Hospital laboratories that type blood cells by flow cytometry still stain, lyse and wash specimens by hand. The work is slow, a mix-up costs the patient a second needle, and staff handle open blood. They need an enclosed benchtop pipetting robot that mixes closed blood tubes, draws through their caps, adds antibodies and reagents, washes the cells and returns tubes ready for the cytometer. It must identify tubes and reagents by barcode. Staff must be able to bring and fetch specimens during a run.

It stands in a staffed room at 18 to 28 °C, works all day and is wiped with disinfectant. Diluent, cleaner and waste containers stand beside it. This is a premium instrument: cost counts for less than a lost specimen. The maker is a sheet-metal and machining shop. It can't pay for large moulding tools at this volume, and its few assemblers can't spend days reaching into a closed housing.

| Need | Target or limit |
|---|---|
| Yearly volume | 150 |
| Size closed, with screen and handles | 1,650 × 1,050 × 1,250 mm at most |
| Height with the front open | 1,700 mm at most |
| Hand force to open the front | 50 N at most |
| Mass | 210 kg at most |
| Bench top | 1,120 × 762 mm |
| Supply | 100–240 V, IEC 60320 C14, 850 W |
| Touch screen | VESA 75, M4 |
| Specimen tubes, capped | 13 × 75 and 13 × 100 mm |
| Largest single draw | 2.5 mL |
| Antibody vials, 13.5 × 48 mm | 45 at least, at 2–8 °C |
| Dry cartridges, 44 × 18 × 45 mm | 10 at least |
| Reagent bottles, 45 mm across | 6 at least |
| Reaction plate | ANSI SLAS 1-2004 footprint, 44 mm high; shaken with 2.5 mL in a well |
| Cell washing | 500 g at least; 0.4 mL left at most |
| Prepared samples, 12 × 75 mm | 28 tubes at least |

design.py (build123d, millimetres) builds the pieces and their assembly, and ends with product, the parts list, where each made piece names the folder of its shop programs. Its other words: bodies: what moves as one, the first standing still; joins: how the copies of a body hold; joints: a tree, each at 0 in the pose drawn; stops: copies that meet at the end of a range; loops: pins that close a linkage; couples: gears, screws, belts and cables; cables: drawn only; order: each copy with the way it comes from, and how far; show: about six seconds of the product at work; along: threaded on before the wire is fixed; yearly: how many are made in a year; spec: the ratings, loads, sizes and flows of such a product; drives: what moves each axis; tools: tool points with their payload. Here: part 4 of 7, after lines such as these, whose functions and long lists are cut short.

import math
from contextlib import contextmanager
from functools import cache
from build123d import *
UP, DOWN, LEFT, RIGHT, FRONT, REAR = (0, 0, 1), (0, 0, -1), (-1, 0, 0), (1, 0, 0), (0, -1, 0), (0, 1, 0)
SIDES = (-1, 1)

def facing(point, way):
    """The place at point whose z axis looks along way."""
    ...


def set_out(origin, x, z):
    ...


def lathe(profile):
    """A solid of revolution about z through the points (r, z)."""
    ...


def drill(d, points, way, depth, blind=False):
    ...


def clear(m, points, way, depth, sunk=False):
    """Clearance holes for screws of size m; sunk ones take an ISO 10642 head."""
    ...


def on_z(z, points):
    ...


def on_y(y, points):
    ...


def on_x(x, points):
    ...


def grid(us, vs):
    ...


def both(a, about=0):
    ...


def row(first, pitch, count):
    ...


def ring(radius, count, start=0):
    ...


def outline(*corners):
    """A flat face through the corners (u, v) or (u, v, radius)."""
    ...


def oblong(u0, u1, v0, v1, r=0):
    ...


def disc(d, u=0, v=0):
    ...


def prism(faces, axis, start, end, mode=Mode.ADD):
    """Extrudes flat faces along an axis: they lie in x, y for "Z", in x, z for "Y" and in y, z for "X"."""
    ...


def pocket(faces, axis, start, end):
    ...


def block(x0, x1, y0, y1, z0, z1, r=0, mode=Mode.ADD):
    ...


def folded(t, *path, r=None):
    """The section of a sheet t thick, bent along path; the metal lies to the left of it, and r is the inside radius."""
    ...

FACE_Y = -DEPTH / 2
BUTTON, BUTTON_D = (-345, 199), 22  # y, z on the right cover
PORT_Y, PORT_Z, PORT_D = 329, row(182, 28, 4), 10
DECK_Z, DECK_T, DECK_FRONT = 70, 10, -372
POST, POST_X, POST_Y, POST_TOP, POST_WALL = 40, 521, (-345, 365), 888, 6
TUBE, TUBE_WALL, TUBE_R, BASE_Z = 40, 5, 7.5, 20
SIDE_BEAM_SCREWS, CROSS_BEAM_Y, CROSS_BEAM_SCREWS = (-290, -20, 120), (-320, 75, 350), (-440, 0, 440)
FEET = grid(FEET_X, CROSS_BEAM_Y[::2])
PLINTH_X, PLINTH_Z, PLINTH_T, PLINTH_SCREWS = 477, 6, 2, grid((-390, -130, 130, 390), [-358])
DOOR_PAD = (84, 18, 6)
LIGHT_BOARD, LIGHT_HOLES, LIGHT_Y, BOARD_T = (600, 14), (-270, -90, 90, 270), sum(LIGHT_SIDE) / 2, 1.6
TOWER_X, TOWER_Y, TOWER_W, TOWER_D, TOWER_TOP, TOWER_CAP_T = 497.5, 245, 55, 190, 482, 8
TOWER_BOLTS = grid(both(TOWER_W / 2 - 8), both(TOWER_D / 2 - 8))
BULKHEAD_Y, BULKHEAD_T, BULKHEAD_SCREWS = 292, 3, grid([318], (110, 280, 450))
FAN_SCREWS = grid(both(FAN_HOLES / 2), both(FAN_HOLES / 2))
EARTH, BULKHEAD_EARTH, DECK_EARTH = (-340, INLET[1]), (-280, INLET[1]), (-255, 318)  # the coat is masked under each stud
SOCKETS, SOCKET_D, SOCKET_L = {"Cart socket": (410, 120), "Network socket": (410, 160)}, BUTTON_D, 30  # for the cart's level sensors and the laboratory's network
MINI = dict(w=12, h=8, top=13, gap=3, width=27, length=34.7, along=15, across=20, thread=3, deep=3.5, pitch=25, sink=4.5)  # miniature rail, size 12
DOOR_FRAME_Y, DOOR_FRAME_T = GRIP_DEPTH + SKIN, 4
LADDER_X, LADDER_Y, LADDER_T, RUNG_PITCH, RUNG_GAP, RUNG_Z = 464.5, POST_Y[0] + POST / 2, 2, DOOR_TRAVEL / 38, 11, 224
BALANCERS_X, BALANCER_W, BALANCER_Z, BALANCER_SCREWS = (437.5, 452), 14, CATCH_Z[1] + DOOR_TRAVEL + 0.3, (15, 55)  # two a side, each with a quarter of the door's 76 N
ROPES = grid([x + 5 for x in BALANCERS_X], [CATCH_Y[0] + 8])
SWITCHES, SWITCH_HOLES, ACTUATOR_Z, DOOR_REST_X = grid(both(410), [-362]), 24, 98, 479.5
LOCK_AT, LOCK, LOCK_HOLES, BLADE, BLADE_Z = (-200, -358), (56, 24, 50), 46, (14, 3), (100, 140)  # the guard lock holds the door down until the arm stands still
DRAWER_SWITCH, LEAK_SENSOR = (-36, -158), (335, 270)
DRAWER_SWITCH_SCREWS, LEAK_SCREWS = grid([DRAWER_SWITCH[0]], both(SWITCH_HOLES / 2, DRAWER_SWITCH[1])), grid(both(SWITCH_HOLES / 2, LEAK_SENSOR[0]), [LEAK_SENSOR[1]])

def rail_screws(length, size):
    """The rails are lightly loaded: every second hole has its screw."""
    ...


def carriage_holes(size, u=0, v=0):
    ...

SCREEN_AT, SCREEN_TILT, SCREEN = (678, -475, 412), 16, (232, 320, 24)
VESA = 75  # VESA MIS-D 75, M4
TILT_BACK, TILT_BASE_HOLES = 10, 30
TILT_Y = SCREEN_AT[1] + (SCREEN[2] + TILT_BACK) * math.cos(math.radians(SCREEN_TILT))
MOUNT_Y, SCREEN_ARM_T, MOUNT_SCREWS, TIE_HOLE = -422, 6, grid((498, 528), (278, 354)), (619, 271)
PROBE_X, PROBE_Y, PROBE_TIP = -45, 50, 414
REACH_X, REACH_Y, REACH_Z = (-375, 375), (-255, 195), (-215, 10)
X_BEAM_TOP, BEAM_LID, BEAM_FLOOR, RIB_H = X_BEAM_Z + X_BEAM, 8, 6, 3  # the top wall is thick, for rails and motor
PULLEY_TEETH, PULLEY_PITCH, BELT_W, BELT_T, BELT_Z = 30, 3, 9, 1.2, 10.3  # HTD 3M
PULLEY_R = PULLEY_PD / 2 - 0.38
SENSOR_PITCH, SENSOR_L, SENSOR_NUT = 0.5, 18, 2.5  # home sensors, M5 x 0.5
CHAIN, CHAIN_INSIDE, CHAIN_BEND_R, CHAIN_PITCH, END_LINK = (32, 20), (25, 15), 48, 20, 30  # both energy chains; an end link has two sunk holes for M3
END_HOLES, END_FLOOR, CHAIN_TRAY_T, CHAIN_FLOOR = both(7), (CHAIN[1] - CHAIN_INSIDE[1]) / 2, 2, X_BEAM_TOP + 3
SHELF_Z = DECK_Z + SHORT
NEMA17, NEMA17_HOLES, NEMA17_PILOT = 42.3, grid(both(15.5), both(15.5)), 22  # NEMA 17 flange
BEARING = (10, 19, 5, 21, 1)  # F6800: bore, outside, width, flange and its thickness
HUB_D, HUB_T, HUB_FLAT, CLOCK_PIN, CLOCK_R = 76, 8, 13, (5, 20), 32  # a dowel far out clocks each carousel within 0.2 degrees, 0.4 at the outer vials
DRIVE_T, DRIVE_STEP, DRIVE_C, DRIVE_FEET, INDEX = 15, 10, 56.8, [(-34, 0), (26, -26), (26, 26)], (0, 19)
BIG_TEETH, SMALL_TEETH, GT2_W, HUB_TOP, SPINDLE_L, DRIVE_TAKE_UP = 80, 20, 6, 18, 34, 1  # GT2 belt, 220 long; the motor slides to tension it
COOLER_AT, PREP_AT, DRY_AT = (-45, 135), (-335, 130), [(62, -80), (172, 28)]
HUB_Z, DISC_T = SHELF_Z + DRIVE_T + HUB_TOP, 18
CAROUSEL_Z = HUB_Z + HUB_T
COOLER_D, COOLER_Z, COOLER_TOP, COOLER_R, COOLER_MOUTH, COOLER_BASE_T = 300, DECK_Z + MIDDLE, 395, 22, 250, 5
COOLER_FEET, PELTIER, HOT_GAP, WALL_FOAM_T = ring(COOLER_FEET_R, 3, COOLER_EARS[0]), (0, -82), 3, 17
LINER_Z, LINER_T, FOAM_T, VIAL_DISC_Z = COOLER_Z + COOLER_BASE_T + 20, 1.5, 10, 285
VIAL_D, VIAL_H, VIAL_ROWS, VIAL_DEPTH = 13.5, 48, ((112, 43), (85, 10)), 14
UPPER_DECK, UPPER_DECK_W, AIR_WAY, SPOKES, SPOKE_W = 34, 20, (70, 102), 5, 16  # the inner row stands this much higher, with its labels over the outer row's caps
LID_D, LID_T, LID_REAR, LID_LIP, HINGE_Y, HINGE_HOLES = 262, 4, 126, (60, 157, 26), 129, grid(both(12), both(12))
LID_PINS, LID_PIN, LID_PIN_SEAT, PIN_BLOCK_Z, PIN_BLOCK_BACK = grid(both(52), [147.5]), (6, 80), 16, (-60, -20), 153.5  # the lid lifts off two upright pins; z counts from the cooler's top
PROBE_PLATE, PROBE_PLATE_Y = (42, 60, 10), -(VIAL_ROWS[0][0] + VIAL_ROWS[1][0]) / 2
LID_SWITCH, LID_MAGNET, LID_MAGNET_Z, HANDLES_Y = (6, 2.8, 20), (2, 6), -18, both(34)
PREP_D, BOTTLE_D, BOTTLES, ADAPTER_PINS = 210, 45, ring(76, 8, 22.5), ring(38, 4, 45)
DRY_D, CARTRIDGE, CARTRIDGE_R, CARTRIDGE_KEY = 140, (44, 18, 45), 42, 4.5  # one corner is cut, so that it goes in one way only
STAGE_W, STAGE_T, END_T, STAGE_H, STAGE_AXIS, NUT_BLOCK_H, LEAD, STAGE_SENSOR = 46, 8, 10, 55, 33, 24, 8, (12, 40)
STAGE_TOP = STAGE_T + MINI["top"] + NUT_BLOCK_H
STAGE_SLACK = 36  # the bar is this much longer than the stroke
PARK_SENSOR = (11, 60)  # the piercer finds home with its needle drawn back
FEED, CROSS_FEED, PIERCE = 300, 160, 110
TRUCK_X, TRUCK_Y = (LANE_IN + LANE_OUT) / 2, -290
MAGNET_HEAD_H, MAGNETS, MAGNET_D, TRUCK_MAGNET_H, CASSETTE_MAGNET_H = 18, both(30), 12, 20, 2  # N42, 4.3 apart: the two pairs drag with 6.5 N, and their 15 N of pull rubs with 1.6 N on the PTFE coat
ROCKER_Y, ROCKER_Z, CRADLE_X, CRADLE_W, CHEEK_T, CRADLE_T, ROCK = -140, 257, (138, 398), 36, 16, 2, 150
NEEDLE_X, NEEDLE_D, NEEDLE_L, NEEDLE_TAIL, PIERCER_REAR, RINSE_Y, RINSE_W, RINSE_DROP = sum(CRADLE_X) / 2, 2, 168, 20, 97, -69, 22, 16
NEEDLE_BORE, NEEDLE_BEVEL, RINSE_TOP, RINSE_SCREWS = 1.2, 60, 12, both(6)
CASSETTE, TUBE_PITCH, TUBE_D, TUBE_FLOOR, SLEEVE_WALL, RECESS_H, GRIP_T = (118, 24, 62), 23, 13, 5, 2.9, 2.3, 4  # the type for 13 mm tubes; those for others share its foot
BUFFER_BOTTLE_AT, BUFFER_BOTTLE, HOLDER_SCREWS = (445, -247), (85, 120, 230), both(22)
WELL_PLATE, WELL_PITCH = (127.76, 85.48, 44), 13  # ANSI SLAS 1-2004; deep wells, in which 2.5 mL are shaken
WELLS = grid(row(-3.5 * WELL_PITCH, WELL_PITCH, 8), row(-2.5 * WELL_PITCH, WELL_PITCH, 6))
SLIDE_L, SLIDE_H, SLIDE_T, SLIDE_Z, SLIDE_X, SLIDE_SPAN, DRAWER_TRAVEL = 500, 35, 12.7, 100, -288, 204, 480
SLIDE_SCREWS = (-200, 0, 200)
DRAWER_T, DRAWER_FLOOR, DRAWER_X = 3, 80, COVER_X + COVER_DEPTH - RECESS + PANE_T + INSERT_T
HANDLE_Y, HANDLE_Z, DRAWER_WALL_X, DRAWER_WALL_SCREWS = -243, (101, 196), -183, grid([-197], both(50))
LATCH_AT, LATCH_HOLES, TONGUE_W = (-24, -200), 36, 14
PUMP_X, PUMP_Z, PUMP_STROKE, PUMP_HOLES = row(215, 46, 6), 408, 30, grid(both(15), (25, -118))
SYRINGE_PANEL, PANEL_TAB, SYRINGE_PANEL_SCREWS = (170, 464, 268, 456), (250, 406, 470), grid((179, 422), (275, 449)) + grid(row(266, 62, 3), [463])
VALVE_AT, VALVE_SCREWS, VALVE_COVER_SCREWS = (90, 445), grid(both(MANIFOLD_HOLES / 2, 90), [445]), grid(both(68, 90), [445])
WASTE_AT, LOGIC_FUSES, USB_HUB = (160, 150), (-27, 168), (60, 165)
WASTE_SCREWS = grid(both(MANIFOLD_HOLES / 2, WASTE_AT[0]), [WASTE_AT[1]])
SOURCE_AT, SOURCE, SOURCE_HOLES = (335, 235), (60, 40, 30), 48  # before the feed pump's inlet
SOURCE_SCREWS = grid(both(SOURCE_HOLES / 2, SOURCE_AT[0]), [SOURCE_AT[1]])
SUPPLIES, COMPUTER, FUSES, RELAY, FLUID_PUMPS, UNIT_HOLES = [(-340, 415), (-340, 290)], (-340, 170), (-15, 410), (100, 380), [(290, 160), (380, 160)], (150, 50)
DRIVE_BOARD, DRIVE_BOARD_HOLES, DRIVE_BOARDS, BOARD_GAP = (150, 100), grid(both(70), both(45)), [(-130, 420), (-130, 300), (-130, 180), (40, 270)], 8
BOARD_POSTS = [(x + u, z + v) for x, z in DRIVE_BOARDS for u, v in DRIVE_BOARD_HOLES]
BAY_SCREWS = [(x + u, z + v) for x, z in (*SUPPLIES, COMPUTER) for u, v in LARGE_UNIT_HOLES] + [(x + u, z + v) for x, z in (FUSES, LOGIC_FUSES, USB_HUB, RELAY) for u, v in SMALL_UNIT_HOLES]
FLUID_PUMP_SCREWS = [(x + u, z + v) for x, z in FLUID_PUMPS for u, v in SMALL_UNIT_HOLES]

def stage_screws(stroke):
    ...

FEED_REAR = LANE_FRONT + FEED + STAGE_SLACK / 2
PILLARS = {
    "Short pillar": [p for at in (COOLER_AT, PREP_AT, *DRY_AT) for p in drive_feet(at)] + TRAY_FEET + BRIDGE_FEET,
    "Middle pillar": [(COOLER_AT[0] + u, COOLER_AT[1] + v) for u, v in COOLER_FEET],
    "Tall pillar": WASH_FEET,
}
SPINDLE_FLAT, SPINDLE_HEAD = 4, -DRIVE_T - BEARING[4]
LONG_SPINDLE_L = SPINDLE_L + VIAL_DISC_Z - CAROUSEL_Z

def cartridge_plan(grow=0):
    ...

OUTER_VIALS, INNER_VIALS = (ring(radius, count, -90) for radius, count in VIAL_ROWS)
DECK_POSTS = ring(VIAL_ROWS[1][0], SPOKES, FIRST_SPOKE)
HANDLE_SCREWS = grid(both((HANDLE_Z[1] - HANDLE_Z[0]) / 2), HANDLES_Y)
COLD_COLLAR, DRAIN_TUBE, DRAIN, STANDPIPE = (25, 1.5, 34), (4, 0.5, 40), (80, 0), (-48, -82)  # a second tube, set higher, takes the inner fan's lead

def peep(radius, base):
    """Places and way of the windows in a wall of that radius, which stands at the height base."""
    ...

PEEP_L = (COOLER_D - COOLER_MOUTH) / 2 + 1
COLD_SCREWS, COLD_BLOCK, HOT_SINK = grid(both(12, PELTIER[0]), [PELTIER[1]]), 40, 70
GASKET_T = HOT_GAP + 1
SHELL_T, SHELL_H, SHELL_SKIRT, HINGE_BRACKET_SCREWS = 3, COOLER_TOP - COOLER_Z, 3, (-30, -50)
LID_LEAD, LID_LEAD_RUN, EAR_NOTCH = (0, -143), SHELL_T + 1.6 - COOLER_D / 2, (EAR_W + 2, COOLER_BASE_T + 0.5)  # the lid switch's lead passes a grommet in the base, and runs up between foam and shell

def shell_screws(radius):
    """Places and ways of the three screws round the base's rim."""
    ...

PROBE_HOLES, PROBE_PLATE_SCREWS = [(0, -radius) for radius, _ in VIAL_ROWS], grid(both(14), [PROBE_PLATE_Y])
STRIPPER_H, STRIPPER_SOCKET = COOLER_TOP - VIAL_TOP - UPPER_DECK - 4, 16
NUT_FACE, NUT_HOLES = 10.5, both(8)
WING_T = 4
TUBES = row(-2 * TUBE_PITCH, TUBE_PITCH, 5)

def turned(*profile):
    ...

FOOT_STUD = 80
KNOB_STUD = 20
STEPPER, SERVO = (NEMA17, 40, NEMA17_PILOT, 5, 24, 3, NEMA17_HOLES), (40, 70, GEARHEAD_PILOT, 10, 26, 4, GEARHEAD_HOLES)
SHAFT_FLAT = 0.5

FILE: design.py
def make_lead_nut():
    """Its flange bears on z = 0."""
    with BuildPart() as nut:
        add(lathe([(4.05, -10), (5.1, -10), (5.1, 0), (11, 0), (11, 3.5), (5.1, 3.5), (5.1, 5), (4.05, 5)]))
        drill(3.5, on_z(3.5, ring(NUT_HOLES[1], 4)), UP, 3.5)
    return nut.part


GT2_T, GT2_Z = 0.6, 2.8


def gt2_radius(teeth):
    return teeth / math.pi - 0.25


def flanged(r, low, high, flange=0.9, rim=2):
    return [(r + rim, low - flange), (r + rim, low), (r, low), (r, high), (r + rim, high), (r + rim, high + flange)]


def pulley(bore_d, profile, m, screw_z, hub):
    with BuildPart() as wheel:
        add(lathe([(bore_d / 2, profile[0][1]), *profile, (bore_d / 2, profile[-1][1])]))
        drill(m, [(0, hub, screw_z)], REAR, hub - bore_d / 4)
    return wheel.part


AXIS_PULLEY_SCREW, SMALL_PULLEY_SCREW, BIG_PULLEY_SCREW = (4, 4.7, 10), (3, -2.5, 8), (4, 14, 11)  # thread, height, the hub's radius


def make_axis_pulley():
    return pulley(SERVO[3] + 0.02, [(10, 1), (10, BELT_Z - 1.5), *flanged(PULLEY_R, BELT_Z - 0.6, BELT_Z + BELT_W + 0.6)], *AXIS_PULLEY_SCREW)


def make_small_pulley():
    return pulley(5.02, [(8, -6), (8, GT2_Z - 1.3), *flanged(gt2_radius(SMALL_TEETH), GT2_Z - 0.4, GT2_Z + GT2_W + 0.4)], *SMALL_PULLEY_SCREW)


def make_big_pulley():
    """The index hole passes over the drive's sensor."""
    top = GT2_Z + GT2_W + 0.4
    with BuildPart() as wheel:
        add(pulley(BEARING[0] + 0.02, [(6.2, BEARING[4]), (6.2, GT2_Z - 1.3), *flanged(gt2_radius(BIG_TEETH), GT2_Z - 0.4, top), (11, top + 0.9), (11, HUB_TOP)], *BIG_PULLEY_SCREW))
        drill(6, [(INDEX[1], 0, 0)], DOWN, HUB_TOP)
    return wheel.part


def make_idler_axle():
    return turned((0, -BEAM_LID), (3, -BEAM_LID), (3, 0), (7, 0), (7, 8.5), (4, 8.5), (4, 21.1), (6, 21.1), (6, 24), (0, 24))


def make_idler():
    return turned((4.05, BELT_Z - 1.5), *flanged(PULLEY_R, BELT_Z - 0.6, BELT_Z + BELT_W + 0.6), (4.05, BELT_Z + BELT_W + 1.5))


def make_belt(r1, r2, centres, t, width):
    """Round a pulley at the origin and one along x. Belts and pulleys are drawn without teeth, and the open X and Y belts as if their ends met"""
    sin = (r1 - r2) / centres
    cos = math.sqrt(1 - sin**2)

    def loop(a, b):
        p = [(a * sin, a * cos), (a * sin, -a * cos), (centres + b * sin, -b * cos), (centres + b * sin, b * cos)]
        return Wire([Edge.make_three_point_arc(p[0], (-a, 0), p[1]), Edge.make_line(p[1], p[2]), Edge.make_three_point_arc(p[2], (centres + b, 0), p[3]), Edge.make_line(p[3], p[0])])

    with BuildPart() as belt:
        prism(Face(loop(r1 + t, r2 + t), [loop(r1, r2)]), "Z", 0, width)
    return belt.part


def make_unit(width, height, depth, holes, r=3):
    """A boxed unit that stands on z = 0, with M4 threads in its base."""
    with BuildPart() as unit:
        block(*both(width / 2), *both(height / 2), 0, depth, r)
        drill(4, on_z(0, holes), DOWN, 7)
    return unit.part


def make_eared(width, height, depth, pitch, m=4, ear=5):
    """A small unit with two ears for screws of size m."""
    with BuildPart() as unit:
        block(*both(width / 2), *both(height / 2), 0, ear, 2)
        block(*both(pitch / 2 - 4.5), *both(height / 2), 0, depth, 2)
        clear(m, on_z(ear, grid(both(pitch / 2), [0])), UP, ear)
    return unit.part


def make_latch():
    """The drawer's tongue enters it from y."""
    z = DRAWER_FLOOR - DECK_Z
    with BuildPart() as latch:
        add(make_eared(LATCH_HOLES + 10, 24, 30, LATCH_HOLES))
        block(*both(TONGUE_W / 2 + 1), -10, 12, z - 1, z + DRAWER_T + 1, mode=Mode.SUBTRACT)
    return latch.part


def make_door_lock():
    """The blade enters it from above."""
    with BuildPart() as lock:
        add(make_eared(*LOCK, LOCK_HOLES))
        block(*both(BLADE[0] / 2 + 1), -BLADE[1] / 2 - 4, BLADE[1] / 2 + 1, BLADE_Z[0] - DECK_Z - 2, LOCK[2], mode=Mode.SUBTRACT)
    return lock.part


def make_lock_blade():
    """Its foot lies on y = 0, and the bolt passes through its eye."""
    (width, t), (low, high), reach = BLADE, BLADE_Z, LOCK_AT[1] - FACE_Y - DOOR_FRAME_Y - DOOR_FRAME_T
    with BuildPart() as blade:
        prism(oblong(*both(18), *both(6.5, high), 2), "Y", 0, t)
        prism(folded(t, (0, high - t / 2), (reach - t / 2, high - t / 2), (reach - t / 2, low)), "X", *both(width / 2))
        clear(3, on_y(t, grid(both(SWITCH_HOLES / 2), [high])), REAR, t)
        drill(6, [(0, reach + t / 2, low + 8)], REAR, t)
    return blade.part


READER_H, READER_SEAT = 36, 19


def make_reader():
    """It looks along x."""
    with BuildPart() as reader:
        block(*both(13), *both(18), 0, READER_H, 3)
        pocket(oblong(*both(13), READER_H - 16, READER_H - 4, 2), "X", 12, 13)
        drill(9, [(0, 0, READER_H)], UP, READER_H - READER_SEAT)
        clear(5, [(0, 0, READER_SEAT)], UP, READER_SEAT)
    return reader.part


COLD_TOP = LINER_Z - COOLER_Z


def make_peltier():
    """Cold block, element, finned sink and fan, in the cooler's coordinates. It hangs on the liner, and no metal leads from the hot side to the cooler."""
    (x, y), half, top = PELTIER, HOT_SINK / 2, -HOT_GAP
    with BuildPart() as peltier:
        block(*both(COLD_BLOCK / 2, x), *both(COLD_BLOCK / 2, y), top, COLD_TOP)
        block(*both(half, x), *both(half, y), top - 40, top)
        pocket([oblong(*both(2, x + u), top - 40, top - 10) for u in row(-28, 7, 9)], "Y", y - half, y + half)
        prism(oblong(*both(half, x), *both(half, y), 5) - (disc(64, x, y) - disc(28, x, y) - oblong(*both(3, x), -200, 0)), "Z", top - 60, top - 40)
        drill(4, on_z(COLD_TOP, COLD_SCREWS), UP, 8)
    return peltier.part


COLD_SINK = (80, 50, 4, 14, 24)  # width, depth, and the tops of base, fins and fan


def make_cold_sink():
    """Over the cold block. Its fan drives the air up through the carousel, and the controller works from the sensor in that air."""
    width, depth, base, fins, top = COLD_SINK
    screws_ = [(x - PELTIER[0], 0) for x, _ in COLD_SCREWS]
    with BuildPart() as sink:
        block(*both(width / 2), *both(depth / 2), 0, fins)
        pocket([oblong(*both(1.5, u), base, fins) for u in row(-35, 5, 15)], "Y", *both(depth / 2))
        prism(oblong(*both(depth / 2), *both(depth / 2), 4) - (disc(46) - disc(14) - oblong(*both(2), -depth, depth)), "Z", fins, top)
        drill(8.4, on_z(fins, screws_), UP, fins - base)
        clear(4, on_z(base, screws_), UP, base)
    return sink.part


def make_lid_switch():
    width, t, high = LID_SWITCH
    with BuildPart() as switch:
        block(*both(width / 2), 0, t, 0, high)
    return switch.part


HINGE_T, HINGE_AXIS = 5, 5.5


def make_hinge_leaf(side):
    """The fixed leaf lies at +y; its two knuckles carry the pin, and the other leaf's lies between them."""
    with BuildPart() as leaf:
        block(*both(20), *sorted((side * 6, side * 20)), 0, HINGE_T)
        for ends in ((-20, -10.1), (10.1, 20)) if side > 0 else [both(10)]:
            prism([disc(2 * HINGE_AXIS - 0.2, 0, HINGE_AXIS), oblong(*sorted((0, side * 7)), 0.1, HINGE_T)], "X", *ends)
        prism(disc(5 if side > 0 else 5.1, 0, HINGE_AXIS), "X", *both(11), Mode.ADD if side > 0 else Mode.SUBTRACT)
        clear(4, on_z(HINGE_T, [p for p in HINGE_HOLES if p[1] * side > 0]), UP, HINGE_T, sunk=True)
    return leaf.part


SLIDE_WEB = 4


def make_slide_member(k):
    """Outer, middle and inner member of a drawer slide; the outer one's back lies on y = 0."""
    half, back = SLIDE_H / 2 - 3 * k, (0, SLIDE_WEB + 0.2, SLIDE_T - SLIDE_WEB)[k]
    with BuildPart() as member:
        prism(oblong(-SLIDE_T + 0.6 * (k < 2), -back, -half, half), "X", *both(SLIDE_L / 2))
        if k < 2:
            pocket(oblong(-SLIDE_T, -back - SLIDE_WEB, *both(half - 2.9)), "X", *both(SLIDE_L / 2))
        if k == 1:
            pocket([oblong(*both(1.2, -y), *both(4)) for y in (back, back + SLIDE_WEB)], "X", *both(SLIDE_L / 2))  # room for the screws' tips
        else:
            drill(4, on_y(-SLIDE_T * (k > 0), grid(SLIDE_SCREWS, [0])), FRONT if k else REAR, SLIDE_WEB)
    return member.part


def make_handle():
    """Bow handle; it stands on x = 0."""
    low, high = HANDLE_Z
    with BuildPart() as handle:
        prism(outline((0, low - 7), (-22, low - 7, 6), (-38, low + 8, 6), (-38, high - 8, 6), (-22, high + 7, 6), (0, high + 7),
                      (0, high - 6), (-19, high - 6, 3), (-28, high - 15, 3), (-28, low + 15, 3), (-19, low + 6, 3), (0, low + 6)), "Y", *both(8))
        drill(5, on_x(0, grid([0], HANDLE_Z)), RIGHT, 12)
    return handle.part


def make_balancer():
    """A constant-force spring on its drum, in a housing whose back lies on y = 0."""
    with BuildPart() as housing:
        prism(outline((0, 0), (0, 70), (-44, 70, 20), (-44, 0, 4)), "X", *both(BALANCER_W / 2))
        drill(4, on_y(0, grid([0], BALANCER_SCREWS)), REAR, 8)
        pocket(oblong(*both(BALANCER_W), *both(6, ROPES[0][1] - LADDER_Y)), "Z", 0, 4)
    return housing.part


def make_pump():
    """Syringe pump with its valve; the valve's axis is y, and the mounting face lies on y = 0."""
    with BuildPart() as pump:
        block(*both(22), 0, 85, -124, 32)
        prism(disc(26), "Y", -30, 0)
        heads = grid(both(9), [-4])  # of the valve's two screws
        prism([disc(4.5, *p) for p in heads], "Y", -32, -30)
        pocket([outline(*[(x + u, z + v) for u, v in ring(1.15, 6)]) for x, z in heads], "Y", -32, -30.5)
        block(*both(4.1), 0, 8, -80 - PUMP_STROKE - 0.2, -71.8, mode=Mode.SUBTRACT)
        drill(6, [(0, SYRINGE_Y, -13)], DOWN, 6)
        drill(3, on_y(0, PUMP_HOLES), FRONT, 7)
    return pump.part


SYRINGE_Y = -17
SYRINGE_BORE, LARGE_SYRINGE_BORE, PISTON_Z = 6.52, 10.3, (-28, -22)  # the stroke sweeps 1 and 2.5 mL


def make_barrel(d, bore_d):
    return turned((0, -7), (3, -7), (3, -13.2), (d / 2, -13.2), (d / 2, -66), (bore_d / 2, -66), (bore_d / 2, -20), (0, -20))


def make_plunger(bore_d):
    with BuildPart() as plunger:
        prism(disc(bore_d - 0.1, 0, SYRINGE_Y), "Z", *PISTON_Z)  # the piston, without its sealing lip
        prism(disc(3, 0, SYRINGE_Y), "Z", -72, PISTON_Z[0])
        block(*both(4), SYRINGE_Y - 5, 7.9, -80, -72)
    return plunger.part


FAN_T = 25


def make_fan():
    with BuildPart() as fan:
        prism(oblong(*both(60), *both(60), 5) - disc(114), "Z", 0, FAN_T)
        prism(disc(42), "Z", 0, FAN_T)
        prism([oblong(0, 58, -2, 2).rotate(Axis.Z, a) for a in row(45, 90, 4)], "Z", 0, 3)
        prism([outline((15, -6), (53, -14), (53, 14), (15, 6)).rotate(Axis.Z, a) for a in row(0, 72, 5)], "Z", 10, 12)
        drill(4, on_z(0, FAN_SCREWS), DOWN, 10)
    return fan.part


def make_inlet():
    """IEC 60320 C14 with switch, fuses and filter; its flange lies inside the panel, on z = 0."""
    with BuildPart() as inlet:
        block(*both(23.8), *both(13.8), -4, 40, 2)
        block(*both(25), *both(24), 0, 8, 3)
        pocket([outline((-20, -8), (4, -8), (4, 4), (0, 8), (-16, 8), (-20, 4)), oblong(9, 20, -9, 9, 1)], "Z", -4, -1)
        drill(3, on_z(0, grid([0], both(20))), DOWN, 8)
    return inlet.part


def make_earth_stud():
    return turned((2, 0), (5, 0), (5, 14), (0, 14), (0, 8), (2, 8))


def make_power_button():
    r = BUTTON_D / 2
    return turned((0, -10), (r, -10), (r, 0), (r + 1.5, 0), (r + 1, 1.5), (r - 2, 1.5), (r - 2, 0.8), (0, 0.8))


def make_socket(mouth):
    """Its flange bears on z = 0."""
    r = SOCKET_D / 2
    with BuildPart() as socket:
        add(lathe([(0, -SOCKET_L), (r, -SOCKET_L), (r, 0), (r + 3, 0), (r + 3, 3), (0, 3)]))
        pocket(mouth, "Z", -11, 3)
    return socket.part


def make_port(hose):
    r = PORT_D / 2
    return turned((hose / 2, -16), (r, -16), (r, 0), (8, 0), (8, 2), (r, 3), (hose / 2, 3))


VESA_HOLES, VESA_T = grid(both(VESA / 2), both(VESA / 2)), 3


def make_screen():
    """The glass lies on y = 0."""
    w, h, t = SCREEN
    with BuildPart() as screen:
        prism(oblong(*both(w / 2), *both(h / 2), 7), "Y", 0, t)
        chamfer(screen.faces().sort_by(Axis.Y)[-1].edges(), 6)
        pocket([oblong(17 - w / 2, w / 2 - 13, *both(h / 2 - 11)), *(disc(3, 8 - w / 2, z) for z in both(h / 2 - 16))], "Y", 0, 0.6)  # the glass, a lamp and a light sensor
        drill(4, on_y(t, VESA_HOLES), REAR, 10)
    return screen.part


def make_screen_glass():
    w, h, _ = SCREEN
    with BuildPart() as glass:
        prism(oblong(18 - w / 2, w / 2 - 14, *both(h / 2 - 12)), "Y", 0, 0.6)
    return glass.part


TILT_BASE_Y = MOUNT_Y - SCREEN_ARM_T - TILT_Y
TILT_HOLES = grid(both(TILT_BASE_HOLES / 2), both(TILT_BASE_HOLES / 2))


def make_tilt_base():
    """The pivot is the x axis."""
    with BuildPart() as base:
        prism(oblong(*both(22), *both(22), 2), "Y", TILT_BASE_Y - 4, TILT_BASE_Y)
        for s in SIDES:
            prism([disc(12), oblong(0, TILT_BASE_Y - 1, -6, 6)], "X", *sorted((s * 10.1, s * 16)))
        prism(disc(5), "X", *both(12))
        drill(4, on_y(TILT_BASE_Y, TILT_HOLES), REAR, 4)
    return base.part


def make_tilt_plate():
    with BuildPart() as plate:
        prism(oblong(*both(45), *both(45), 6), "Y", -TILT_BACK, VESA_T - TILT_BACK)
        prism([disc(12), oblong(1 - TILT_BACK, 0, -6, 6)], "X", *both(10))
        pocket(disc(5.1), "X", *both(10))
        clear(4, on_y(VESA_T - TILT_BACK, VESA_HOLES), REAR, VESA_T)
    return plate.part


def make_scanner():
    """It stands on its nose; the trigger lies in an arched panel, a seam runs round its shells, and the cord's guard is ribbed."""
    sections = ((4, 0, 48, 42, 8), (3, 14, 46, 42, 8), (2, 45, 40, 38, 10), (0, 95, 36, 30, 12), (0, 108, 28, 24, 10))
    shell = lambda inset: Solid.make_loft([(Pos(x, 0, z) * oblong(*both(w / 2 - inset), *both(d / 2 - inset), r - inset)).outer_wire() for x, z, w, d, r in sections])
    guard = lambda z: 7 - (z - 108) * 4 / 42
    ribs = [p for z in row(112, 4, 5) for p in ((guard(z), z), (guard(z) - 1, z), (guard(z) - 1, z + 1.5), (guard(z + 1.5), z + 1.5))]
    with BuildPart() as scanner:
        add(shell(0))
        add(Solid.make_box(80, 1, 100, Plane((-40, -5, 4))) - shell(0.6), mode=Mode.SUBTRACT)
        add(lathe([(0, 108), (guard(108), 108), *ribs, (guard(150), 150), (0, 150)]))
        pocket(outline((-8, 12), (15, 12), (15, 42, 11), (-8, 42, 11)) - disc(16, 3.5, 29), "Y", -25, -18)
    return scanner.part


def make_buffer_bottle():
    w, d, h = BUFFER_BOTTLE
    with BuildPart() as bottle:
        block(*both(w / 2), *both(d / 2), 0, h, 16)
        fillet(bottle.faces().sort_by(Axis.Z)[-1].edges(), 15)
        pocket(oblong(*both(w / 2 - 10), *both(d / 2 - 10), 8), "Z", 0, 3)
        prism(disc(38), "Z", h, h + 16)
        block(*both(w / 2 - 6), *both(d / 2 - 6), 6, h - 6, 12, Mode.SUBTRACT)
        drill(32, [(0, 0, h + 16)], UP, 22)
    return bottle.part


BOTTLE_CAP_H = 50


def make_bottle_cap():
    """With its quick coupling, dip tube and vent; it counts from the bottle's shoulder."""
    foot = 9 - BUFFER_BOTTLE[2]
    with BuildPart() as cap:
        add(lathe([(19, 4), (22, 4), (22, 20), (13, 22), (13, 28), (7, 30), (7, BOTTLE_CAP_H), (0, BOTTLE_CAP_H), (0, BOTTLE_CAP_H - 4), (1.6, BOTTLE_CAP_H - 4), (1.6, foot), (3, foot), (3, 16), (19, 16)]))
        drill(1.6, [(-7, 0, BOTTLE_CAP_H - 6)], LEFT, 7)
        drill(1, [(0, 14.5, 22)], UP, 6)
    return cap.part


def make_tube(d, length):
    r = d / 2
    return turned((0, 0), (r - 3, 0), (r, 4), (r, length), (r - 1, length), (r - 1, 4.5), (r - 3.5, 1), (0, 1))


def make_tube_cap():
    """It counts from the tube's mouth; the septum is drawn pierced."""
    r = TUBE_D / 2 - 0.2
    return turned((r, -13), (8, -13), (8, 5), (7, 6), (1.1, 6), (1.1, 0), (r, 0))


def make_vial():
    """The septum is drawn pierced."""
    r = VIAL_D / 2
    return turned((0, 0), (r, 0), (r, 34), (5, 37), (5, 38), (6, 38), (6, VIAL_H), (1.1, VIAL_H), (1.1, 45), (4, 45), (4, 36), (r - 1, 33), (r - 1, 1), (0, 1))


def make_prep_bottle():
    r = BOTTLE_D / 2
    return turned((0, 0), (r - 2, 0), (r, 2), (r, 88), (r - 3, 95), (15, 99), (15, 118), (13.5, 118), (13.5, 98), (r - 1.5, 88), (r - 1.5, 2), (0, 2))


def make_cartridge():
    high = CARTRIDGE[2]
    with BuildPart() as cartridge:
        prism(cartridge_plan(), "Z", 0, high)
        drill(5.5, on_z(high, grid(row(-17.5, 7, 6), both(4))), UP, 30)
    return cartridge.part


def make_well_plate():
    length, width, high = WELL_PLATE
    with BuildPart() as plate:
        block(*both(length / 2), *both(width / 2), 0, high, 3.2)
        drill(11, on_z(high, WELLS), UP, high - 4.5, blind=True)
    return plate.part


# ---------------------------------------------------------------- putting it together: each copy's place, body and step

PLACES, BODIES, SCREWS = {}, {"frame": []}, {}
JOINS, JOINTS, STOPS, COUPLES, DRIVES, CABLES = [], [], [], [], [], []
HERE = Location()
SETUPS, BENCHES = [(HERE, "frame")], [[]]


def spot(point):
    return [round(c, 3) for c in (SETUPS[-1][0] * Pos(point)).position]


def heading(way):
    return [round(c, 4) for c in (SETUPS[-1][0] * Pos(way)).position - SETUPS[-1][0].position]


@contextmanager
def at(place=HERE, body=None):
    """Places and ways inside count from place, and the copies belong to body."""
    SETUPS.append((SETUPS[-1][0] * place, body or SETUPS[-1][1]))
    yield
    SETUPS.pop()


def copy(name, place=HERE, body=None):
    PLACES.setdefault(name, []).append(SETUPS[-1][0] * place)
    label = f"{name}-{len(PLACES[name])}"
    BODIES.setdefault(body or SETUPS[-1][1], []).append(label)
    return label


def step(labels, way=UP, travel=60, **more):
    BENCHES[-1].append({"put": list(labels), **({"from": heading(way), "travel": travel} if BENCHES[-1] and not {"in_place", "path"} & set(more) else {}), **more})
    return labels


@contextmanager
def bench(name, way, travel, **more):
    """What is put inside is built aside, and then comes in as one."""
    BENCHES.append([])
    yield
    steps = BENCHES.pop()
    BENCHES[-1].append({"group": name, "steps": steps})
    BENCHES[-1].append({"put": ["@" + name], **({"from": heading(way), "travel": travel} if any("put" in s for s in BENCHES[-1]) and "path" not in more else {}), **more})


def put(name, place=HERE, way=UP, travel=60, join=None, body=None, **more):
    label = step([copy(name, place, body)], way, travel, **more)[0]
    JOINS.extend([[label, *join]] if join else [])
    return label


def put_all(name, places, way=UP, travel=60, join=None):
    labels = step([copy(name, place) for place in places], way, travel)
    JOINS.extend([label, *join] for label in labels if join)
    return labels


def screws(kind, m, length, points, way, singly=False, travel=0, **more):
    name = f"{kind} screw M{m}x{length}"
    SCREWS[name] = (kind, m, length)
    labels = [copy(name, facing(p, way)) for p in points]
    for batch in [[label] for label in labels] if singly else [labels]:
        step(batch, way, travel or length + 2, **more)
    return labels


def joint(name, kind, point, axis, span=None, on=None, **more):
    """The body that it moves has the joint's name."""
    JOINTS.append({"name": name, "type": kind, "on": on or SETUPS[-1][1], "moves": name, "at": spot(point), "axis": heading(axis), **({"range": list(span)} if span else {}), **more})


def stops(name, *ends):
    STOPS.extend({"joint": name, "at": end, "between": list(pair)} for end, *pair in ends)


def drive(name, by, rated, peak, speed, **more):
    DRIVES.append({"joint": name, "by": list(by), "rated": rated, "peak": peak, "speed": speed, **more})


def motor(name, rotor, place=HERE, way=DOWN, travel=40, turn=0):
    """A motor whose shaft is the body rotor, and is turned so far."""
    with at(place):
        joint(rotor, "hinge", (0, 0, 0), UP)
        return step([copy(name), copy(name + " shaft", Rot(0, 0, turn), rotor)], way, travel)


def bearing(place, inner_body, seat=None, shaft=None):
    with at(place):
        outer, inner = step([copy("Bearing outer ring"), copy("Bearing inner ring", body=inner_body)], UP, 20)
    JOINS.extend([ring_, other, "press"] for ring_, other in ((outer, seat), (inner, shaft)) if other)
    return outer, inner


def cable(d, *points, finish="black rubber"):
    """A run through points; it bends at three and a half diameters, or at a point's fourth number. A name among the points is the body that carries the next ones: the cable flexes on the way there."""
    runs = [(SETUPS[-1][1], [])]
    for p in points:
        if isinstance(p, str):
            runs.append((p, []))
        else:
            runs[-1][1].append((Vector(*p[:3]), p[3] if len(p) > 3 else 3.5 * d))
    through = []
    for body, run in runs:
        for k, ((a, first), (b, second)) in enumerate(zip(run, run[1:])):
            way, room = (b - a).normalized(), (b - a).length / (2.05 if 0 < k < len(run) - 2 else 1.05)
            through += [[body, spot(p), heading(way)] for p in (a + way * min(first, room) * (k > 0), b - way * min(second, room) * (k < len(run) - 2))]
    CABLES.append({"d": d, "finish": finish, "through": through})


def fit_sensor(place, proud, nut=0, way=UP, name="Home sensor"):
    """Its face is set so far over z = 0, and the nut at that height locks it."""
    with at(place):
        put(name, Pos(0, 0, proud), way, 20)
        put("Sensor nut", Pos(0, 0, nut), DOWN if nut < 0 else UP, 12)


def fit_chain_end(name, place, screw=6):
    with at(place):
        put(name, travel=20)
        screws("Countersunk", 3, screw, on_z(END_FLOOR, grid(END_HOLES, [0])), UP, travel=CHAIN[1] + screw)

def fit_pulley(name, screw, length, shaft_r, **more):
    m, z, _ = screw
    label = put(name, travel=32, **more)
    screws("Set", m, length, [(0, shaft_r - SHAFT_FLAT + length, z)], REAR)
    return label


def fit_rail(name, length, size, screw, place, body, carriages, way=UP, travel=30):
    """Screws a rail down along x, and runs its carriages on; they belong to body."""
    with at(place):
        rail = copy(f"{name} rail")
        blocks = [copy(f"{name} carriage", Pos(u), body) for u in carriages]
        step([rail, *blocks], way, travel)
        holes = rail_screws(length, size)
        free = [u for u in holes if all(abs(u - c) > size["length"] / 2 + 4 for c in carriages)]
        seat = size["h"] - size["sink"]
        screws("Cap", size["thread"], screw, on_z(seat, grid(free, [0])), UP, travel=screw + 8)
        for u in holes:
            if u not in free:
                c = min(carriages, key=lambda c: abs(c - u))
                away = math.copysign(1, -c if len(carriages) == 1 else c - u)
                shift = u + away * (size["length"] / 2 + 5) - c
                screws("Cap", size["thread"], screw, [(u, 0, seat)], UP, travel=screw + 8, aside={b: heading((shift, 0, 0)) for b in blocks})
    return rail, blocks


# ---------------------------------------------------------------- base, posts and electronics bay


def fit_base():
    with bench("base", UP, 100):
        deck = put("Deck", Pos(0, 0, DECK_Z))
        put_all("Tower", [Pos(s * TOWER_X, TOWER_Y, DECK_Z) for s in SIDES])
        bolts = [(s * TOWER_X + x, TOWER_Y + y) for s in SIDES for x, y in TOWER_BOLTS]
        screws("Countersunk", 6, 20, on_z(DECK_Z - DECK_T, bolts), DOWN)
        put_all("Cross beam", [Pos(0, y, BASE_Z) for y in CROSS_BEAM_Y], DOWN)
        for way in (LEFT, RIGHT):
            put_all("Beam spacer", [Pos(x, y, BASE_Z + TUBE_WALL) for x, y in FEET if x * way[0] > 0], way, 60)
        put_all("Side beam", [Pos(s * POST_X, 0, BASE_Z) for s in SIDES], DOWN)
        screws("Countersunk", 5, 16, on_z(DECK_Z, grid(both(POST_X), SIDE_BEAM_SCREWS) + grid(CROSS_BEAM_SCREWS, CROSS_BEAM_Y)), UP)
        put("Earth stud", Pos(*DECK_EARTH, DECK_Z))
        screws("Button", 4, 16, [(*DECK_EARTH, DECK_Z - DECK_T)], DOWN)
        plinth = put("Plinth", Pos(0, FACE_Y), DOWN)
        screws("Button", 4, 10, on_z(DECK_Z - DECK_T - PLINTH_T, PLINTH_SCREWS), DOWN)
        put("Door pad", Pos(0, FACE_Y + 2 * PLINTH_T + DOOR_PAD[1] / 2, DECK_Z - DECK_T), UP, 20, (plinth, "glue"))
        put("Bulkhead seal", Pos(0, BULKHEAD_Y + BULKHEAD_T / 2, DECK_Z), UP, 20, (deck, "glue"))
        corners = grid(both(POST_X), POST_Y)
        put_all("Post", [Pos(x, y, DECK_Z) * Rot(0, 0, 180 * (x < 0)) for x, y in corners])
        screws("Cap", 10, 35, on_z(BASE_Z + TUBE - TUBE_WALL, corners), DOWN, travel=75)
        for k, (x, y) in enumerate(FEET, 1):
            with bench(f"foot {k}", DOWN, FOOT_STUD):
                put("Levelling foot", Pos(x, y))
                put("Lock nut", Pos(x, y, BASE_Z - 5), UP, FOOT_STUD)
    put_all("Tower cap", [Pos(s * TOWER_X, TOWER_Y, TOWER_TOP) for s in SIDES])
    screws("Countersunk", 6, 20, on_z(TOWER_TOP + TOWER_CAP_T, bolts), UP)


def fit_bay():
    put("Leak sensor", Pos(*LEAK_SENSOR, DECK_Z))
    screws("Button", 4, 12, on_z(DECK_Z + 5, LEAK_SCREWS), UP)
    back = BULKHEAD_Y + BULKHEAD_T
    behind = lambda x, z, gap=0: set_out((x, back + gap, z), LEFT, REAR)
    with bench("bulkhead", UP, 430):
        put("Bulkhead", Pos(0, BULKHEAD_Y))
        for name, places in (("Power supply", SUPPLIES), ("Computer", [COMPUTER]), ("Safety controller", [RELAY]), ("Fuse block", [FUSES, LOGIC_FUSES]), ("USB hub", [USB_HUB]), ("Earth stud", [BULKHEAD_EARTH])):
            put_all(name, [behind(*p) for p in places], REAR)
        screws("Button", 4, 8, on_y(BULKHEAD_Y, [*BAY_SCREWS, BULKHEAD_EARTH]), FRONT)
        put_all("Standoff", [behind(*p) for p in BOARD_POSTS], REAR, 10)
        put_all("Drive board", [behind(*p, BOARD_GAP) for p in DRIVE_BOARDS], REAR)
        screws("Button", 3, 6, on_y(back + BOARD_GAP + BOARD_T, BOARD_POSTS), REAR)
        for name, (x, z) in (("Valve manifold", VALVE_AT), ("Waste manifold", WASTE_AT), ("Source manifold", SOURCE_AT)):
            put(name, set_out((x, BULKHEAD_Y, z), RIGHT, FRONT), FRONT)
        screws("Button", 3, 8, on_y(BULKHEAD_Y - 5, VALVE_SCREWS + WASTE_SCREWS + SOURCE_SCREWS), FRONT)
        put_all("Fluid pump", [set_out((x, BULKHEAD_Y, z), RIGHT, FRONT) for x, z in FLUID_PUMPS], FRONT)
        screws("Button", 4, 8, on_y(back, FLUID_PUMP_SCREWS), REAR)
        with bench("syringe bank", FRONT, 100):
            put("Syringe panel", Pos(0, BULKHEAD_Y))
            for k, x in enumerate(PUMP_X[:4], 1):
                with at(Pos(x, BULKHEAD_Y, PUMP_Z)):
                    name = f"syringe {k}"
                    pump, _, plunger = step([copy("Syringe pump"), copy("Syringe" if k < 4 else "Large syringe", Pos(0, SYRINGE_Y)), copy("Plunger" if k < 4 else "Large plunger", body=name)], REAR, 40)
                    screws("Button", 3, 8, on_y(-BULKHEAD_T, PUMP_HOLES), FRONT)
                    joint(name, "slide", (0, SYRINGE_Y, -72), DOWN, (0, PUMP_STROKE))
                    stops(name, (0, plunger, pump), (PUMP_STROKE, plunger, pump))
                    drive(name, (pump, plunger), 70, 90, 30)
        screws("Button", 3, 6, on_y(BULKHEAD_Y - BULKHEAD_T, SYRINGE_PANEL_SCREWS), FRONT)
    for s in SIDES:
        screws("Button", 4, 8, on_x(s * (TOWER_X - TOWER_W / 2 - BULKHEAD_T), BULKHEAD_SCREWS), (-s, 0, 0))


# ---------------------------------------------------------------- deck modules


def fit_belt_drive(name, spindle_name, turn=0, span=None, rated=1.2):
    """Builds a belt drive on the bench; its spindle is the body name."""
    rotor = name + " motor"
    body = put("Drive body")
    bearing(HERE, name, body)
    put("Ring spacer", Pos(0, 0, BEARING[2] - BEARING[4] - DRIVE_T), DOWN, 20, body=name)
    bearing(facing((0, 0, -DRIVE_T), DOWN), name, body)
    fit_sensor(Pos(*INDEX), 0.5, -DRIVE_T - SENSOR_NUT, DOWN)
    case, shaft = motor("Stepper", rotor, Pos(DRIVE_C, 0, -DRIVE_T), turn=-90)
    screws("Cap", 3, 8, on_z(-DRIVE_STEP, [(DRIVE_C + u, v) for u, v in NEMA17_HOLES]), UP)
    with at(Pos(DRIVE_C) * Rot(0, 0, -90), rotor):
        small = fit_pulley("Small pulley", SMALL_PULLEY_SCREW, 6, STEPPER[3] / 2)
    with at(Rot(0, 0, turn), name):
        spindle_ = put(spindle_name, way=DOWN, travel=LONG_SPINDLE_L + 20)
        big = put("Big pulley", travel=LONG_SPINDLE_L)
        screws("Set", 4, 6, [(0, SPINDLE_FLAT + 6, BIG_PULLEY_SCREW[1])], REAR)
    belt = put("Drive belt", Pos(0, 0, GT2_Z), in_place="wound")
    under = -DRIVE_T - STEPPER[1]
    cable(2.5, (*INDEX, 0.5 - SENSOR_L), (*INDEX, under - 12), (DRIVE_C - 12, 12, under - 12), (DRIVE_C - 12, 12, under))
    joint(name, "hinge", (0, 0, 0), UP, span)
    COUPLES.append({"follows": rotor, "drive": name, "between": [small, big], "belt": belt})
    drive(name, (case, shaft), rated, 1.6, 180)
    return spindle_


def fit_carousel_drive(name, centre, spindle_name="Spindle"):
    with at(Pos(*centre, SHELF_Z + DRIVE_T) * Rot(0, 0, 90)):
        with bench(name + " drive", UP, 80):
            fit_belt_drive(name, spindle_name)
        screws("Cap", 5, 25, on_z(0, DRIVE_FEET), UP)


def fit_hub(name, piece="Carousel hub", pin_r=CLOCK_R):
    """On the spindle of the body name, with its underside on z = 0."""
    with at(body=name):
        with bench(name + " hub", UP, 30):
            plate = put(piece)
            put("Clock pin", Pos(0, -pin_r), UP, 12, (plate, "press"))
        screws("Set", 4, 8, [(0, SPINDLE_FLAT + 8, HUB_T / 2)], REAR)
    return plate


def fit_open_carousels():
    fit_carousel_drive("prep carousel", PREP_AT)
    with at(Pos(*PREP_AT, CAROUSEL_Z) * Rot(0, 0, 90), "prep carousel"):
        with at(Pos(0, 0, -HUB_T)):
            fit_hub("prep carousel")
        with bench("prep table", UP, 30):
            table = put("Prep table")
            put_all("Grooved pin", [Pos(*p, 4) for p in ADAPTER_PINS], UP, 20, (table, "press"))
        put("Knob", Pos(0, 0, DISC_T), UP, KNOB_STUD + 5)
        for a in (0, 180):
            put("Prep adapter", Pos(0, 0, DISC_T) * Rot(0, 0, a), UP, 30, (table, "rests"))
        put_all("Reagent bottle", [Pos(*p, DISC_T) for p in BOTTLES[PREP_LOADED]], UP, 30, (table, "rests"))
    for k, centre in enumerate(DRY_AT, 1):
        name = f"dry carousel {k}"
        fit_carousel_drive(name, centre)
        with at(Pos(*centre, CAROUSEL_Z) * Rot(0, 0, 90), name):
            with at(Pos(0, 0, -HUB_T)):
                fit_hub(name)
            nest = put("Dry carousel", travel=30)
            put("Knob", Pos(0, 0, DISC_T), UP, KNOB_STUD + 5)
            put_all("Dry cartridge", [Rot(0, 0, a) * Pos(CARTRIDGE_R, 0, 6) for a in row(0, 60, 6)], UP, 30, (nest, "rests"))


PREP_LOADED, OUTER_LOADED, INNER_LOADED, OUTPUT_LOADED = slice(2, 5), slice(0, 43, 6), slice(5, 6), slice(16, 24)
LID_OPEN, DRAIN_Z, STANDPIPE_Z = 70, LINER_Z + LINER_T - DRAIN_TUBE[2], COOLER_Z - 4


def fit_cooler():
    name = "antibody carousel"
    fit_carousel_drive(name, COOLER_AT, "Long spindle")
    with at(Pos(*COOLER_AT)):
        put("Cold sleeve", Pos(0, 0, HUB_Z), UP, 100, body=name)
        top, floor = COOLER_Z + COOLER_BASE_T, LINER_Z + LINER_T
        with bench("cooler", UP, 150):
            base = put("Cooler base", Pos(0, 0, COOLER_Z))
            collar, below = put("Cold collar", Pos(0, 0, top), UP, 20, (base, "glue")), base
            for z in (top, top + FOAM_T):
                below = put("Foam floor", Pos(0, 0, z), UP, 50, (below, "glue"))
            liner = put("Cold liner", Pos(0, 0, LINER_Z), UP, 30, (collar, "glue"))
            put("Hose grommet", facing((*LID_LEAD, COOLER_Z), DOWN), DOWN, 10, (base, "press"))
            put("Peltier gasket", Pos(*PELTIER, COOLER_Z - GASKET_T), DOWN, 10, (base, "glue"))
            put("Peltier unit", Pos(0, 0, COOLER_Z), DOWN, 40)
            put("Cold sink", Pos(*PELTIER, floor), UP, 150)
            screws("Button", 4, 12, on_z(floor + COLD_SINK[2], COLD_SCREWS), UP, travel=40)
            put_all("Drain tube", [Pos(*DRAIN, DRAIN_Z), Pos(*STANDPIPE, STANDPIPE_Z)], UP, 50, (liner, "glue"))
            foam = put("Foam wall", Pos(0, 0, top), UP, 170, (base, "rests"))
            with bench("cooler shell", UP, 170), at(Pos(0, 0, COOLER_Z)):
                shell = put("Cooler shell")
                put("Lid switch", Pos(0, SHELL_T + 0.04 - COOLER_D / 2, SHELL_H - 45), REAR, 20, (shell, "glue"))
                with bench("hinge bracket", REAR, 30), at(Pos(0, 0, SHELL_H)):
                    bracket = put("Hinge bracket")
                    put_all("Lid pin", [Pos(*p, PIN_BLOCK_Z[1] - LID_PIN_SEAT) for p in LID_PINS], UP, 20, (bracket, "press"))
                screws("Countersunk", 3, 8, on_y(PIN_BLOCK_BACK, [(0, SHELL_H + v) for v in HINGE_BRACKET_SCREWS]), REAR)
            for point, way in shell_screws(COOLER_D / 2):
                screws("Button", 3, 10, [Vector(point) + (0, 0, COOLER_Z)], way)
            points, way = peep(COOLER_D / 2 - PEEP_L, 0)
            put_all("Cooler window", [facing(p, way) for p in points], way, 30, (foam, "press"))
        screws("Countersunk", 5, 16, on_z(top, COOLER_FEET), UP)
        with at(Pos(0, 0, VIAL_DISC_Z - HUB_T) * Rot(0, 0, 90), name):
            fit_hub(name)


LID_LIFT, ARM_AWAY = LID_PIN[1] - LID_PIN_SEAT, {"arm": REACH_X[1] - PROBE_X}


def load_cooler():
    """Carousel and lid go in as they do in use: level, from the front and under the X beam."""
    under_beam = lambda rise: [[0, 0, rise], [0, -70, 0], [0, 0, 200]]
    with at(Pos(*COOLER_AT, VIAL_DISC_Z) * Rot(0, 0, 90), "antibody carousel"):
        with bench("vial carousel", UP, 0, path=under_beam(COOLER_TOP + 2 - VIAL_DISC_Z)):
            lower = put("Vial carousel")
            put_all("Handle", [set_out((-sum(HANDLE_Z) / 2, y, DISC_T), DOWN, RIGHT) for y in HANDLES_Y])
            screws("Countersunk", 5, 25, on_z(0, HANDLE_SCREWS), DOWN)
            put_all("Deck spacer", [Pos(*p, DISC_T) for p in DECK_POSTS])
            upper = put("Upper deck", Pos(0, 0, UPPER_DECK))
            screws("Cap", 4, 45, on_z(UPPER_DECK + DISC_T, DECK_POSTS), UP)
            for deck, z, places in ((lower, 0, OUTER_VIALS[OUTER_LOADED]), (upper, UPPER_DECK, INNER_VIALS[INNER_LOADED])):
                put_all("Antibody vial", [Pos(*p, z + DISC_T - VIAL_DEPTH) for p in places], UP, 30, (deck, "rests"))
        put("Knob", Pos(0, 0, DISC_T), UP, KNOB_STUD + 5)
    with at(Pos(*COOLER_AT, COOLER_TOP)):
        hinge_screws = lambda side: screws("Countersunk", 4, 10, on_z(LID_T + HINGE_T, [(u, HINGE_Y + v) for u, v in HINGE_HOLES if v * side > 0]), UP)
        with bench("cooler lid", UP, 0, path=under_beam(LID_LIFT + 2)), at(body="cooler lid"):
            lid = put("Cooler lid")
            put("Probe plate", Pos(0, PROBE_PLATE_Y, LID_T))
            with bench("vial stripper", DOWN, 60):
                stripper = put("Vial stripper", Pos(0, PROBE_PLATE_Y))
                put("Stripper tube", Pos(*PROBE_HOLES[0], -STRIPPER_H - UPPER_DECK), DOWN, 20, (stripper, "press"))
            screws("Countersunk", 3, 20, on_z(LID_T + PROBE_PLATE[2], PROBE_PLATE_SCREWS), UP)
            leaves = step([copy("Hinge fixed leaf", Pos(0, HINGE_Y, LID_T), "lid lift"), copy("Hinge moving leaf", Pos(0, HINGE_Y, LID_T))])
            hinge_screws(-1)
            with at(body="lid lift"):
                carrier = put("Hinge carrier", way=DOWN, travel=30)
                hinge_screws(1)
            put("Lid magnet", facing((0, LID_T - LID_LIP[1], LID_MAGNET_Z), REAR), REAR, 10, (lid, "glue"))
            above = lid
            for z in (FOAM_T, 2 * FOAM_T):
                above = put("Lid foam", Pos(0, 0, -z), DOWN, 60, (above, "glue"))
        joint("lid lift", "slide", (*LID_PINS[0], PIN_BLOCK_Z[1] / 2), UP, (0, LID_LIFT - LID_PIN[0]), lifts_off=True, after=ARM_AWAY)
        stops("lid lift", (0, carrier, "Hinge bracket-1"))
        joint("cooler lid", "hinge", (0, HINGE_Y, LID_T + HINGE_AXIS), LEFT, (0, LID_OPEN), "lid lift", holds_by=list(leaves), after=ARM_AWAY)
        stops("cooler lid", (0, lid, "Cooler shell-1"), (LID_OPEN, lid, "X beam-1"))


def fit_stage(name, size, stroke, stands, hold):
    """A lead screw stage along x, whose carriage is the body name and stands that far from the motor's end of its stroke."""
    length, rotor, x, parks = stroke + STAGE_SLACK, name + " screw", STAGE_SLACK / 2 + stands, name == "piercer"
    put(f"{size} bar")
    hold()
    _, (carriage,) = fit_rail(size, length - 1, MINI, 8, Pos(length / 2, 0, STAGE_T), name, [x - length / 2])
    with bench(name + " motor", UP, 60):
        plate = put("Piercer motor plate" if parks else "Stage motor plate", Pos(-STAGE_T))
        if parks:
            fit_sensor(facing((0, *PARK_SENSOR), RIGHT), PARK_PROUD)
        case, screw = motor(f"{size} motor", rotor, set_out((-STAGE_T, 0, STAGE_AXIS), REAR, RIGHT), travel=length + 30)
        screws("Countersunk", 3, 12, on_x(0, [(u, STAGE_AXIS + v) for u, v in NEMA17_HOLES]), RIGHT)
        with at(body=name):
            put("Nut block", Pos(x, 0, STAGE_T + MINI["top"]), RIGHT, length + 30)
            nut = put(f"{size} nut", set_out((x + NUT_FACE, 0, STAGE_AXIS), REAR, RIGHT), RIGHT, length + 30)
            screws("Cap", 3, 10, on_x(x + NUT_FACE + 3.5, grid([0], [STAGE_AXIS + v for v in NUT_HOLES])), RIGHT)
    screws("Cap", 4, 16, on_x(-STAGE_T, grid(both(9), [STAGE_T / 2])), LEFT)
    if parks:
        end = put("Stage end plate", Pos(length), RIGHT, 20)
        cable(2.5, (PARK_PROUD - SENSOR_L, *PARK_SENSOR), (-25, *PARK_SENSOR), (-25, 31, PARK_SENSOR[1]), (-25, 31, 40), (-25, NEMA17 / 2, 40))
    else:
        with bench(name + " end", RIGHT, 20):
            end = put("Stage end plate", Pos(length))
            fit_sensor(facing((length, *STAGE_SENSOR), LEFT), STAGE_SLACK / 2 - NUT_FACE - 1)
        behind, (y, z) = length + END_T + 1.5, STAGE_SENSOR
        cable(2.5, (behind, y + 2, z), (behind, 31, z), (behind, 31, 18), (-30, 31, 18), (-30, NEMA17 / 2, 18))
    screws("Cap", 4, 16, on_x(length + END_T, grid(both(9), [STAGE_T / 2])), RIGHT)
    span = (-stands - STAGE_OVERRUN, stroke - stands + STAGE_OVERRUN)
    joint(name, "slide", (x, 0, STAGE_AXIS), RIGHT, span, **({"after": {"rocker": 90}} if parks else {}))
    stops(name, (span[0], carriage, plate), (span[1], carriage, end))
    COUPLES.append({"follows": rotor, "drive": name, "ratio": -360 / LEAD, "between": [screw, nut], "unit": True})
    drive(name, (case, screw), 60, 90, 100)
    return x


STAGE_OVERRUN, PARK_PROUD = 0.5, 5


def stage_feet(stroke):
    return lambda: screws("Countersunk", 3, 12, on_z(STAGE_T, stage_screws(stroke)), UP)


def fit_truck():
    with at(set_out((TRUCK_X, FEED_REAR, DECK_Z), FRONT, UP)):
        fit_stage("truck feed", "Feed", FEED, FEED_REAR - STAGE_SLACK / 2 - TRUCK_Y, stage_feet(FEED))
    half = (CROSS_FEED + STAGE_SLACK) / 2
    with at(set_out((TRUCK_X + half, TRUCK_Y, DECK_Z + STAGE_TOP), LEFT, UP), "truck feed"):
        x = fit_stage("truck cross", "Cross", CROSS_FEED, 0, lambda: screws("Countersunk", 3, 35, on_z(STAGE_T, [(half + v, u) for u, v in carriage_holes(MINI)]), UP))
        with at(Pos(x, 0, STAGE_TOP), "truck cross"):
            with bench("magnet head", UP, 30):
                head = put("Magnet head")
                put_all("Truck magnet", [Pos(u, 0, MAGNET_HEAD_H - WING_T) for u in MAGNETS], UP, 20, (head, "glue"))
            screws("Cap", 3, 45, on_z(MAGNET_HEAD_H, carriage_holes(MINI)), UP)


def fit_cassette(name, place, way, on, tube, caps):
    """Caps: the colour of each tube's cap."""
    with at(place), bench(name, way, 60 if way == UP else 45):
        cassette = put("Cassette")
        put_all("Cassette magnet", [Pos(u, 0, RECESS_H - CASSETTE_MAGNET_H) for u in MAGNETS], DOWN, 10, (cassette, "glue"))
        put("Tube grip", Pos(0, 0, CASSETTE[2]), UP, 10, (cassette, "glue"))
        length = {"Short tube": 75, "Long tube": 100}[tube]
        tubes = put_all(tube, [Pos(u, 0, TUBE_FLOOR) for u in TUBES[:len(caps)]], UP, 70, (cassette, "rests"))
        for u, colour, label in zip(TUBES, caps, tubes):
            put(f"{colour} cap", Pos(u, 0, TUBE_FLOOR + length), UP, 20, (label, "press"))
    JOINS.append([cassette, on, "rests"])


RINSE_IN, RINSE_OUT = (NEEDLE_X, RINSE_Y, ROCKER_Z + RINSE_TOP), (NEEDLE_X - RINSE_W / 2, RINSE_Y, ROCKER_Z - RINSE_DROP)
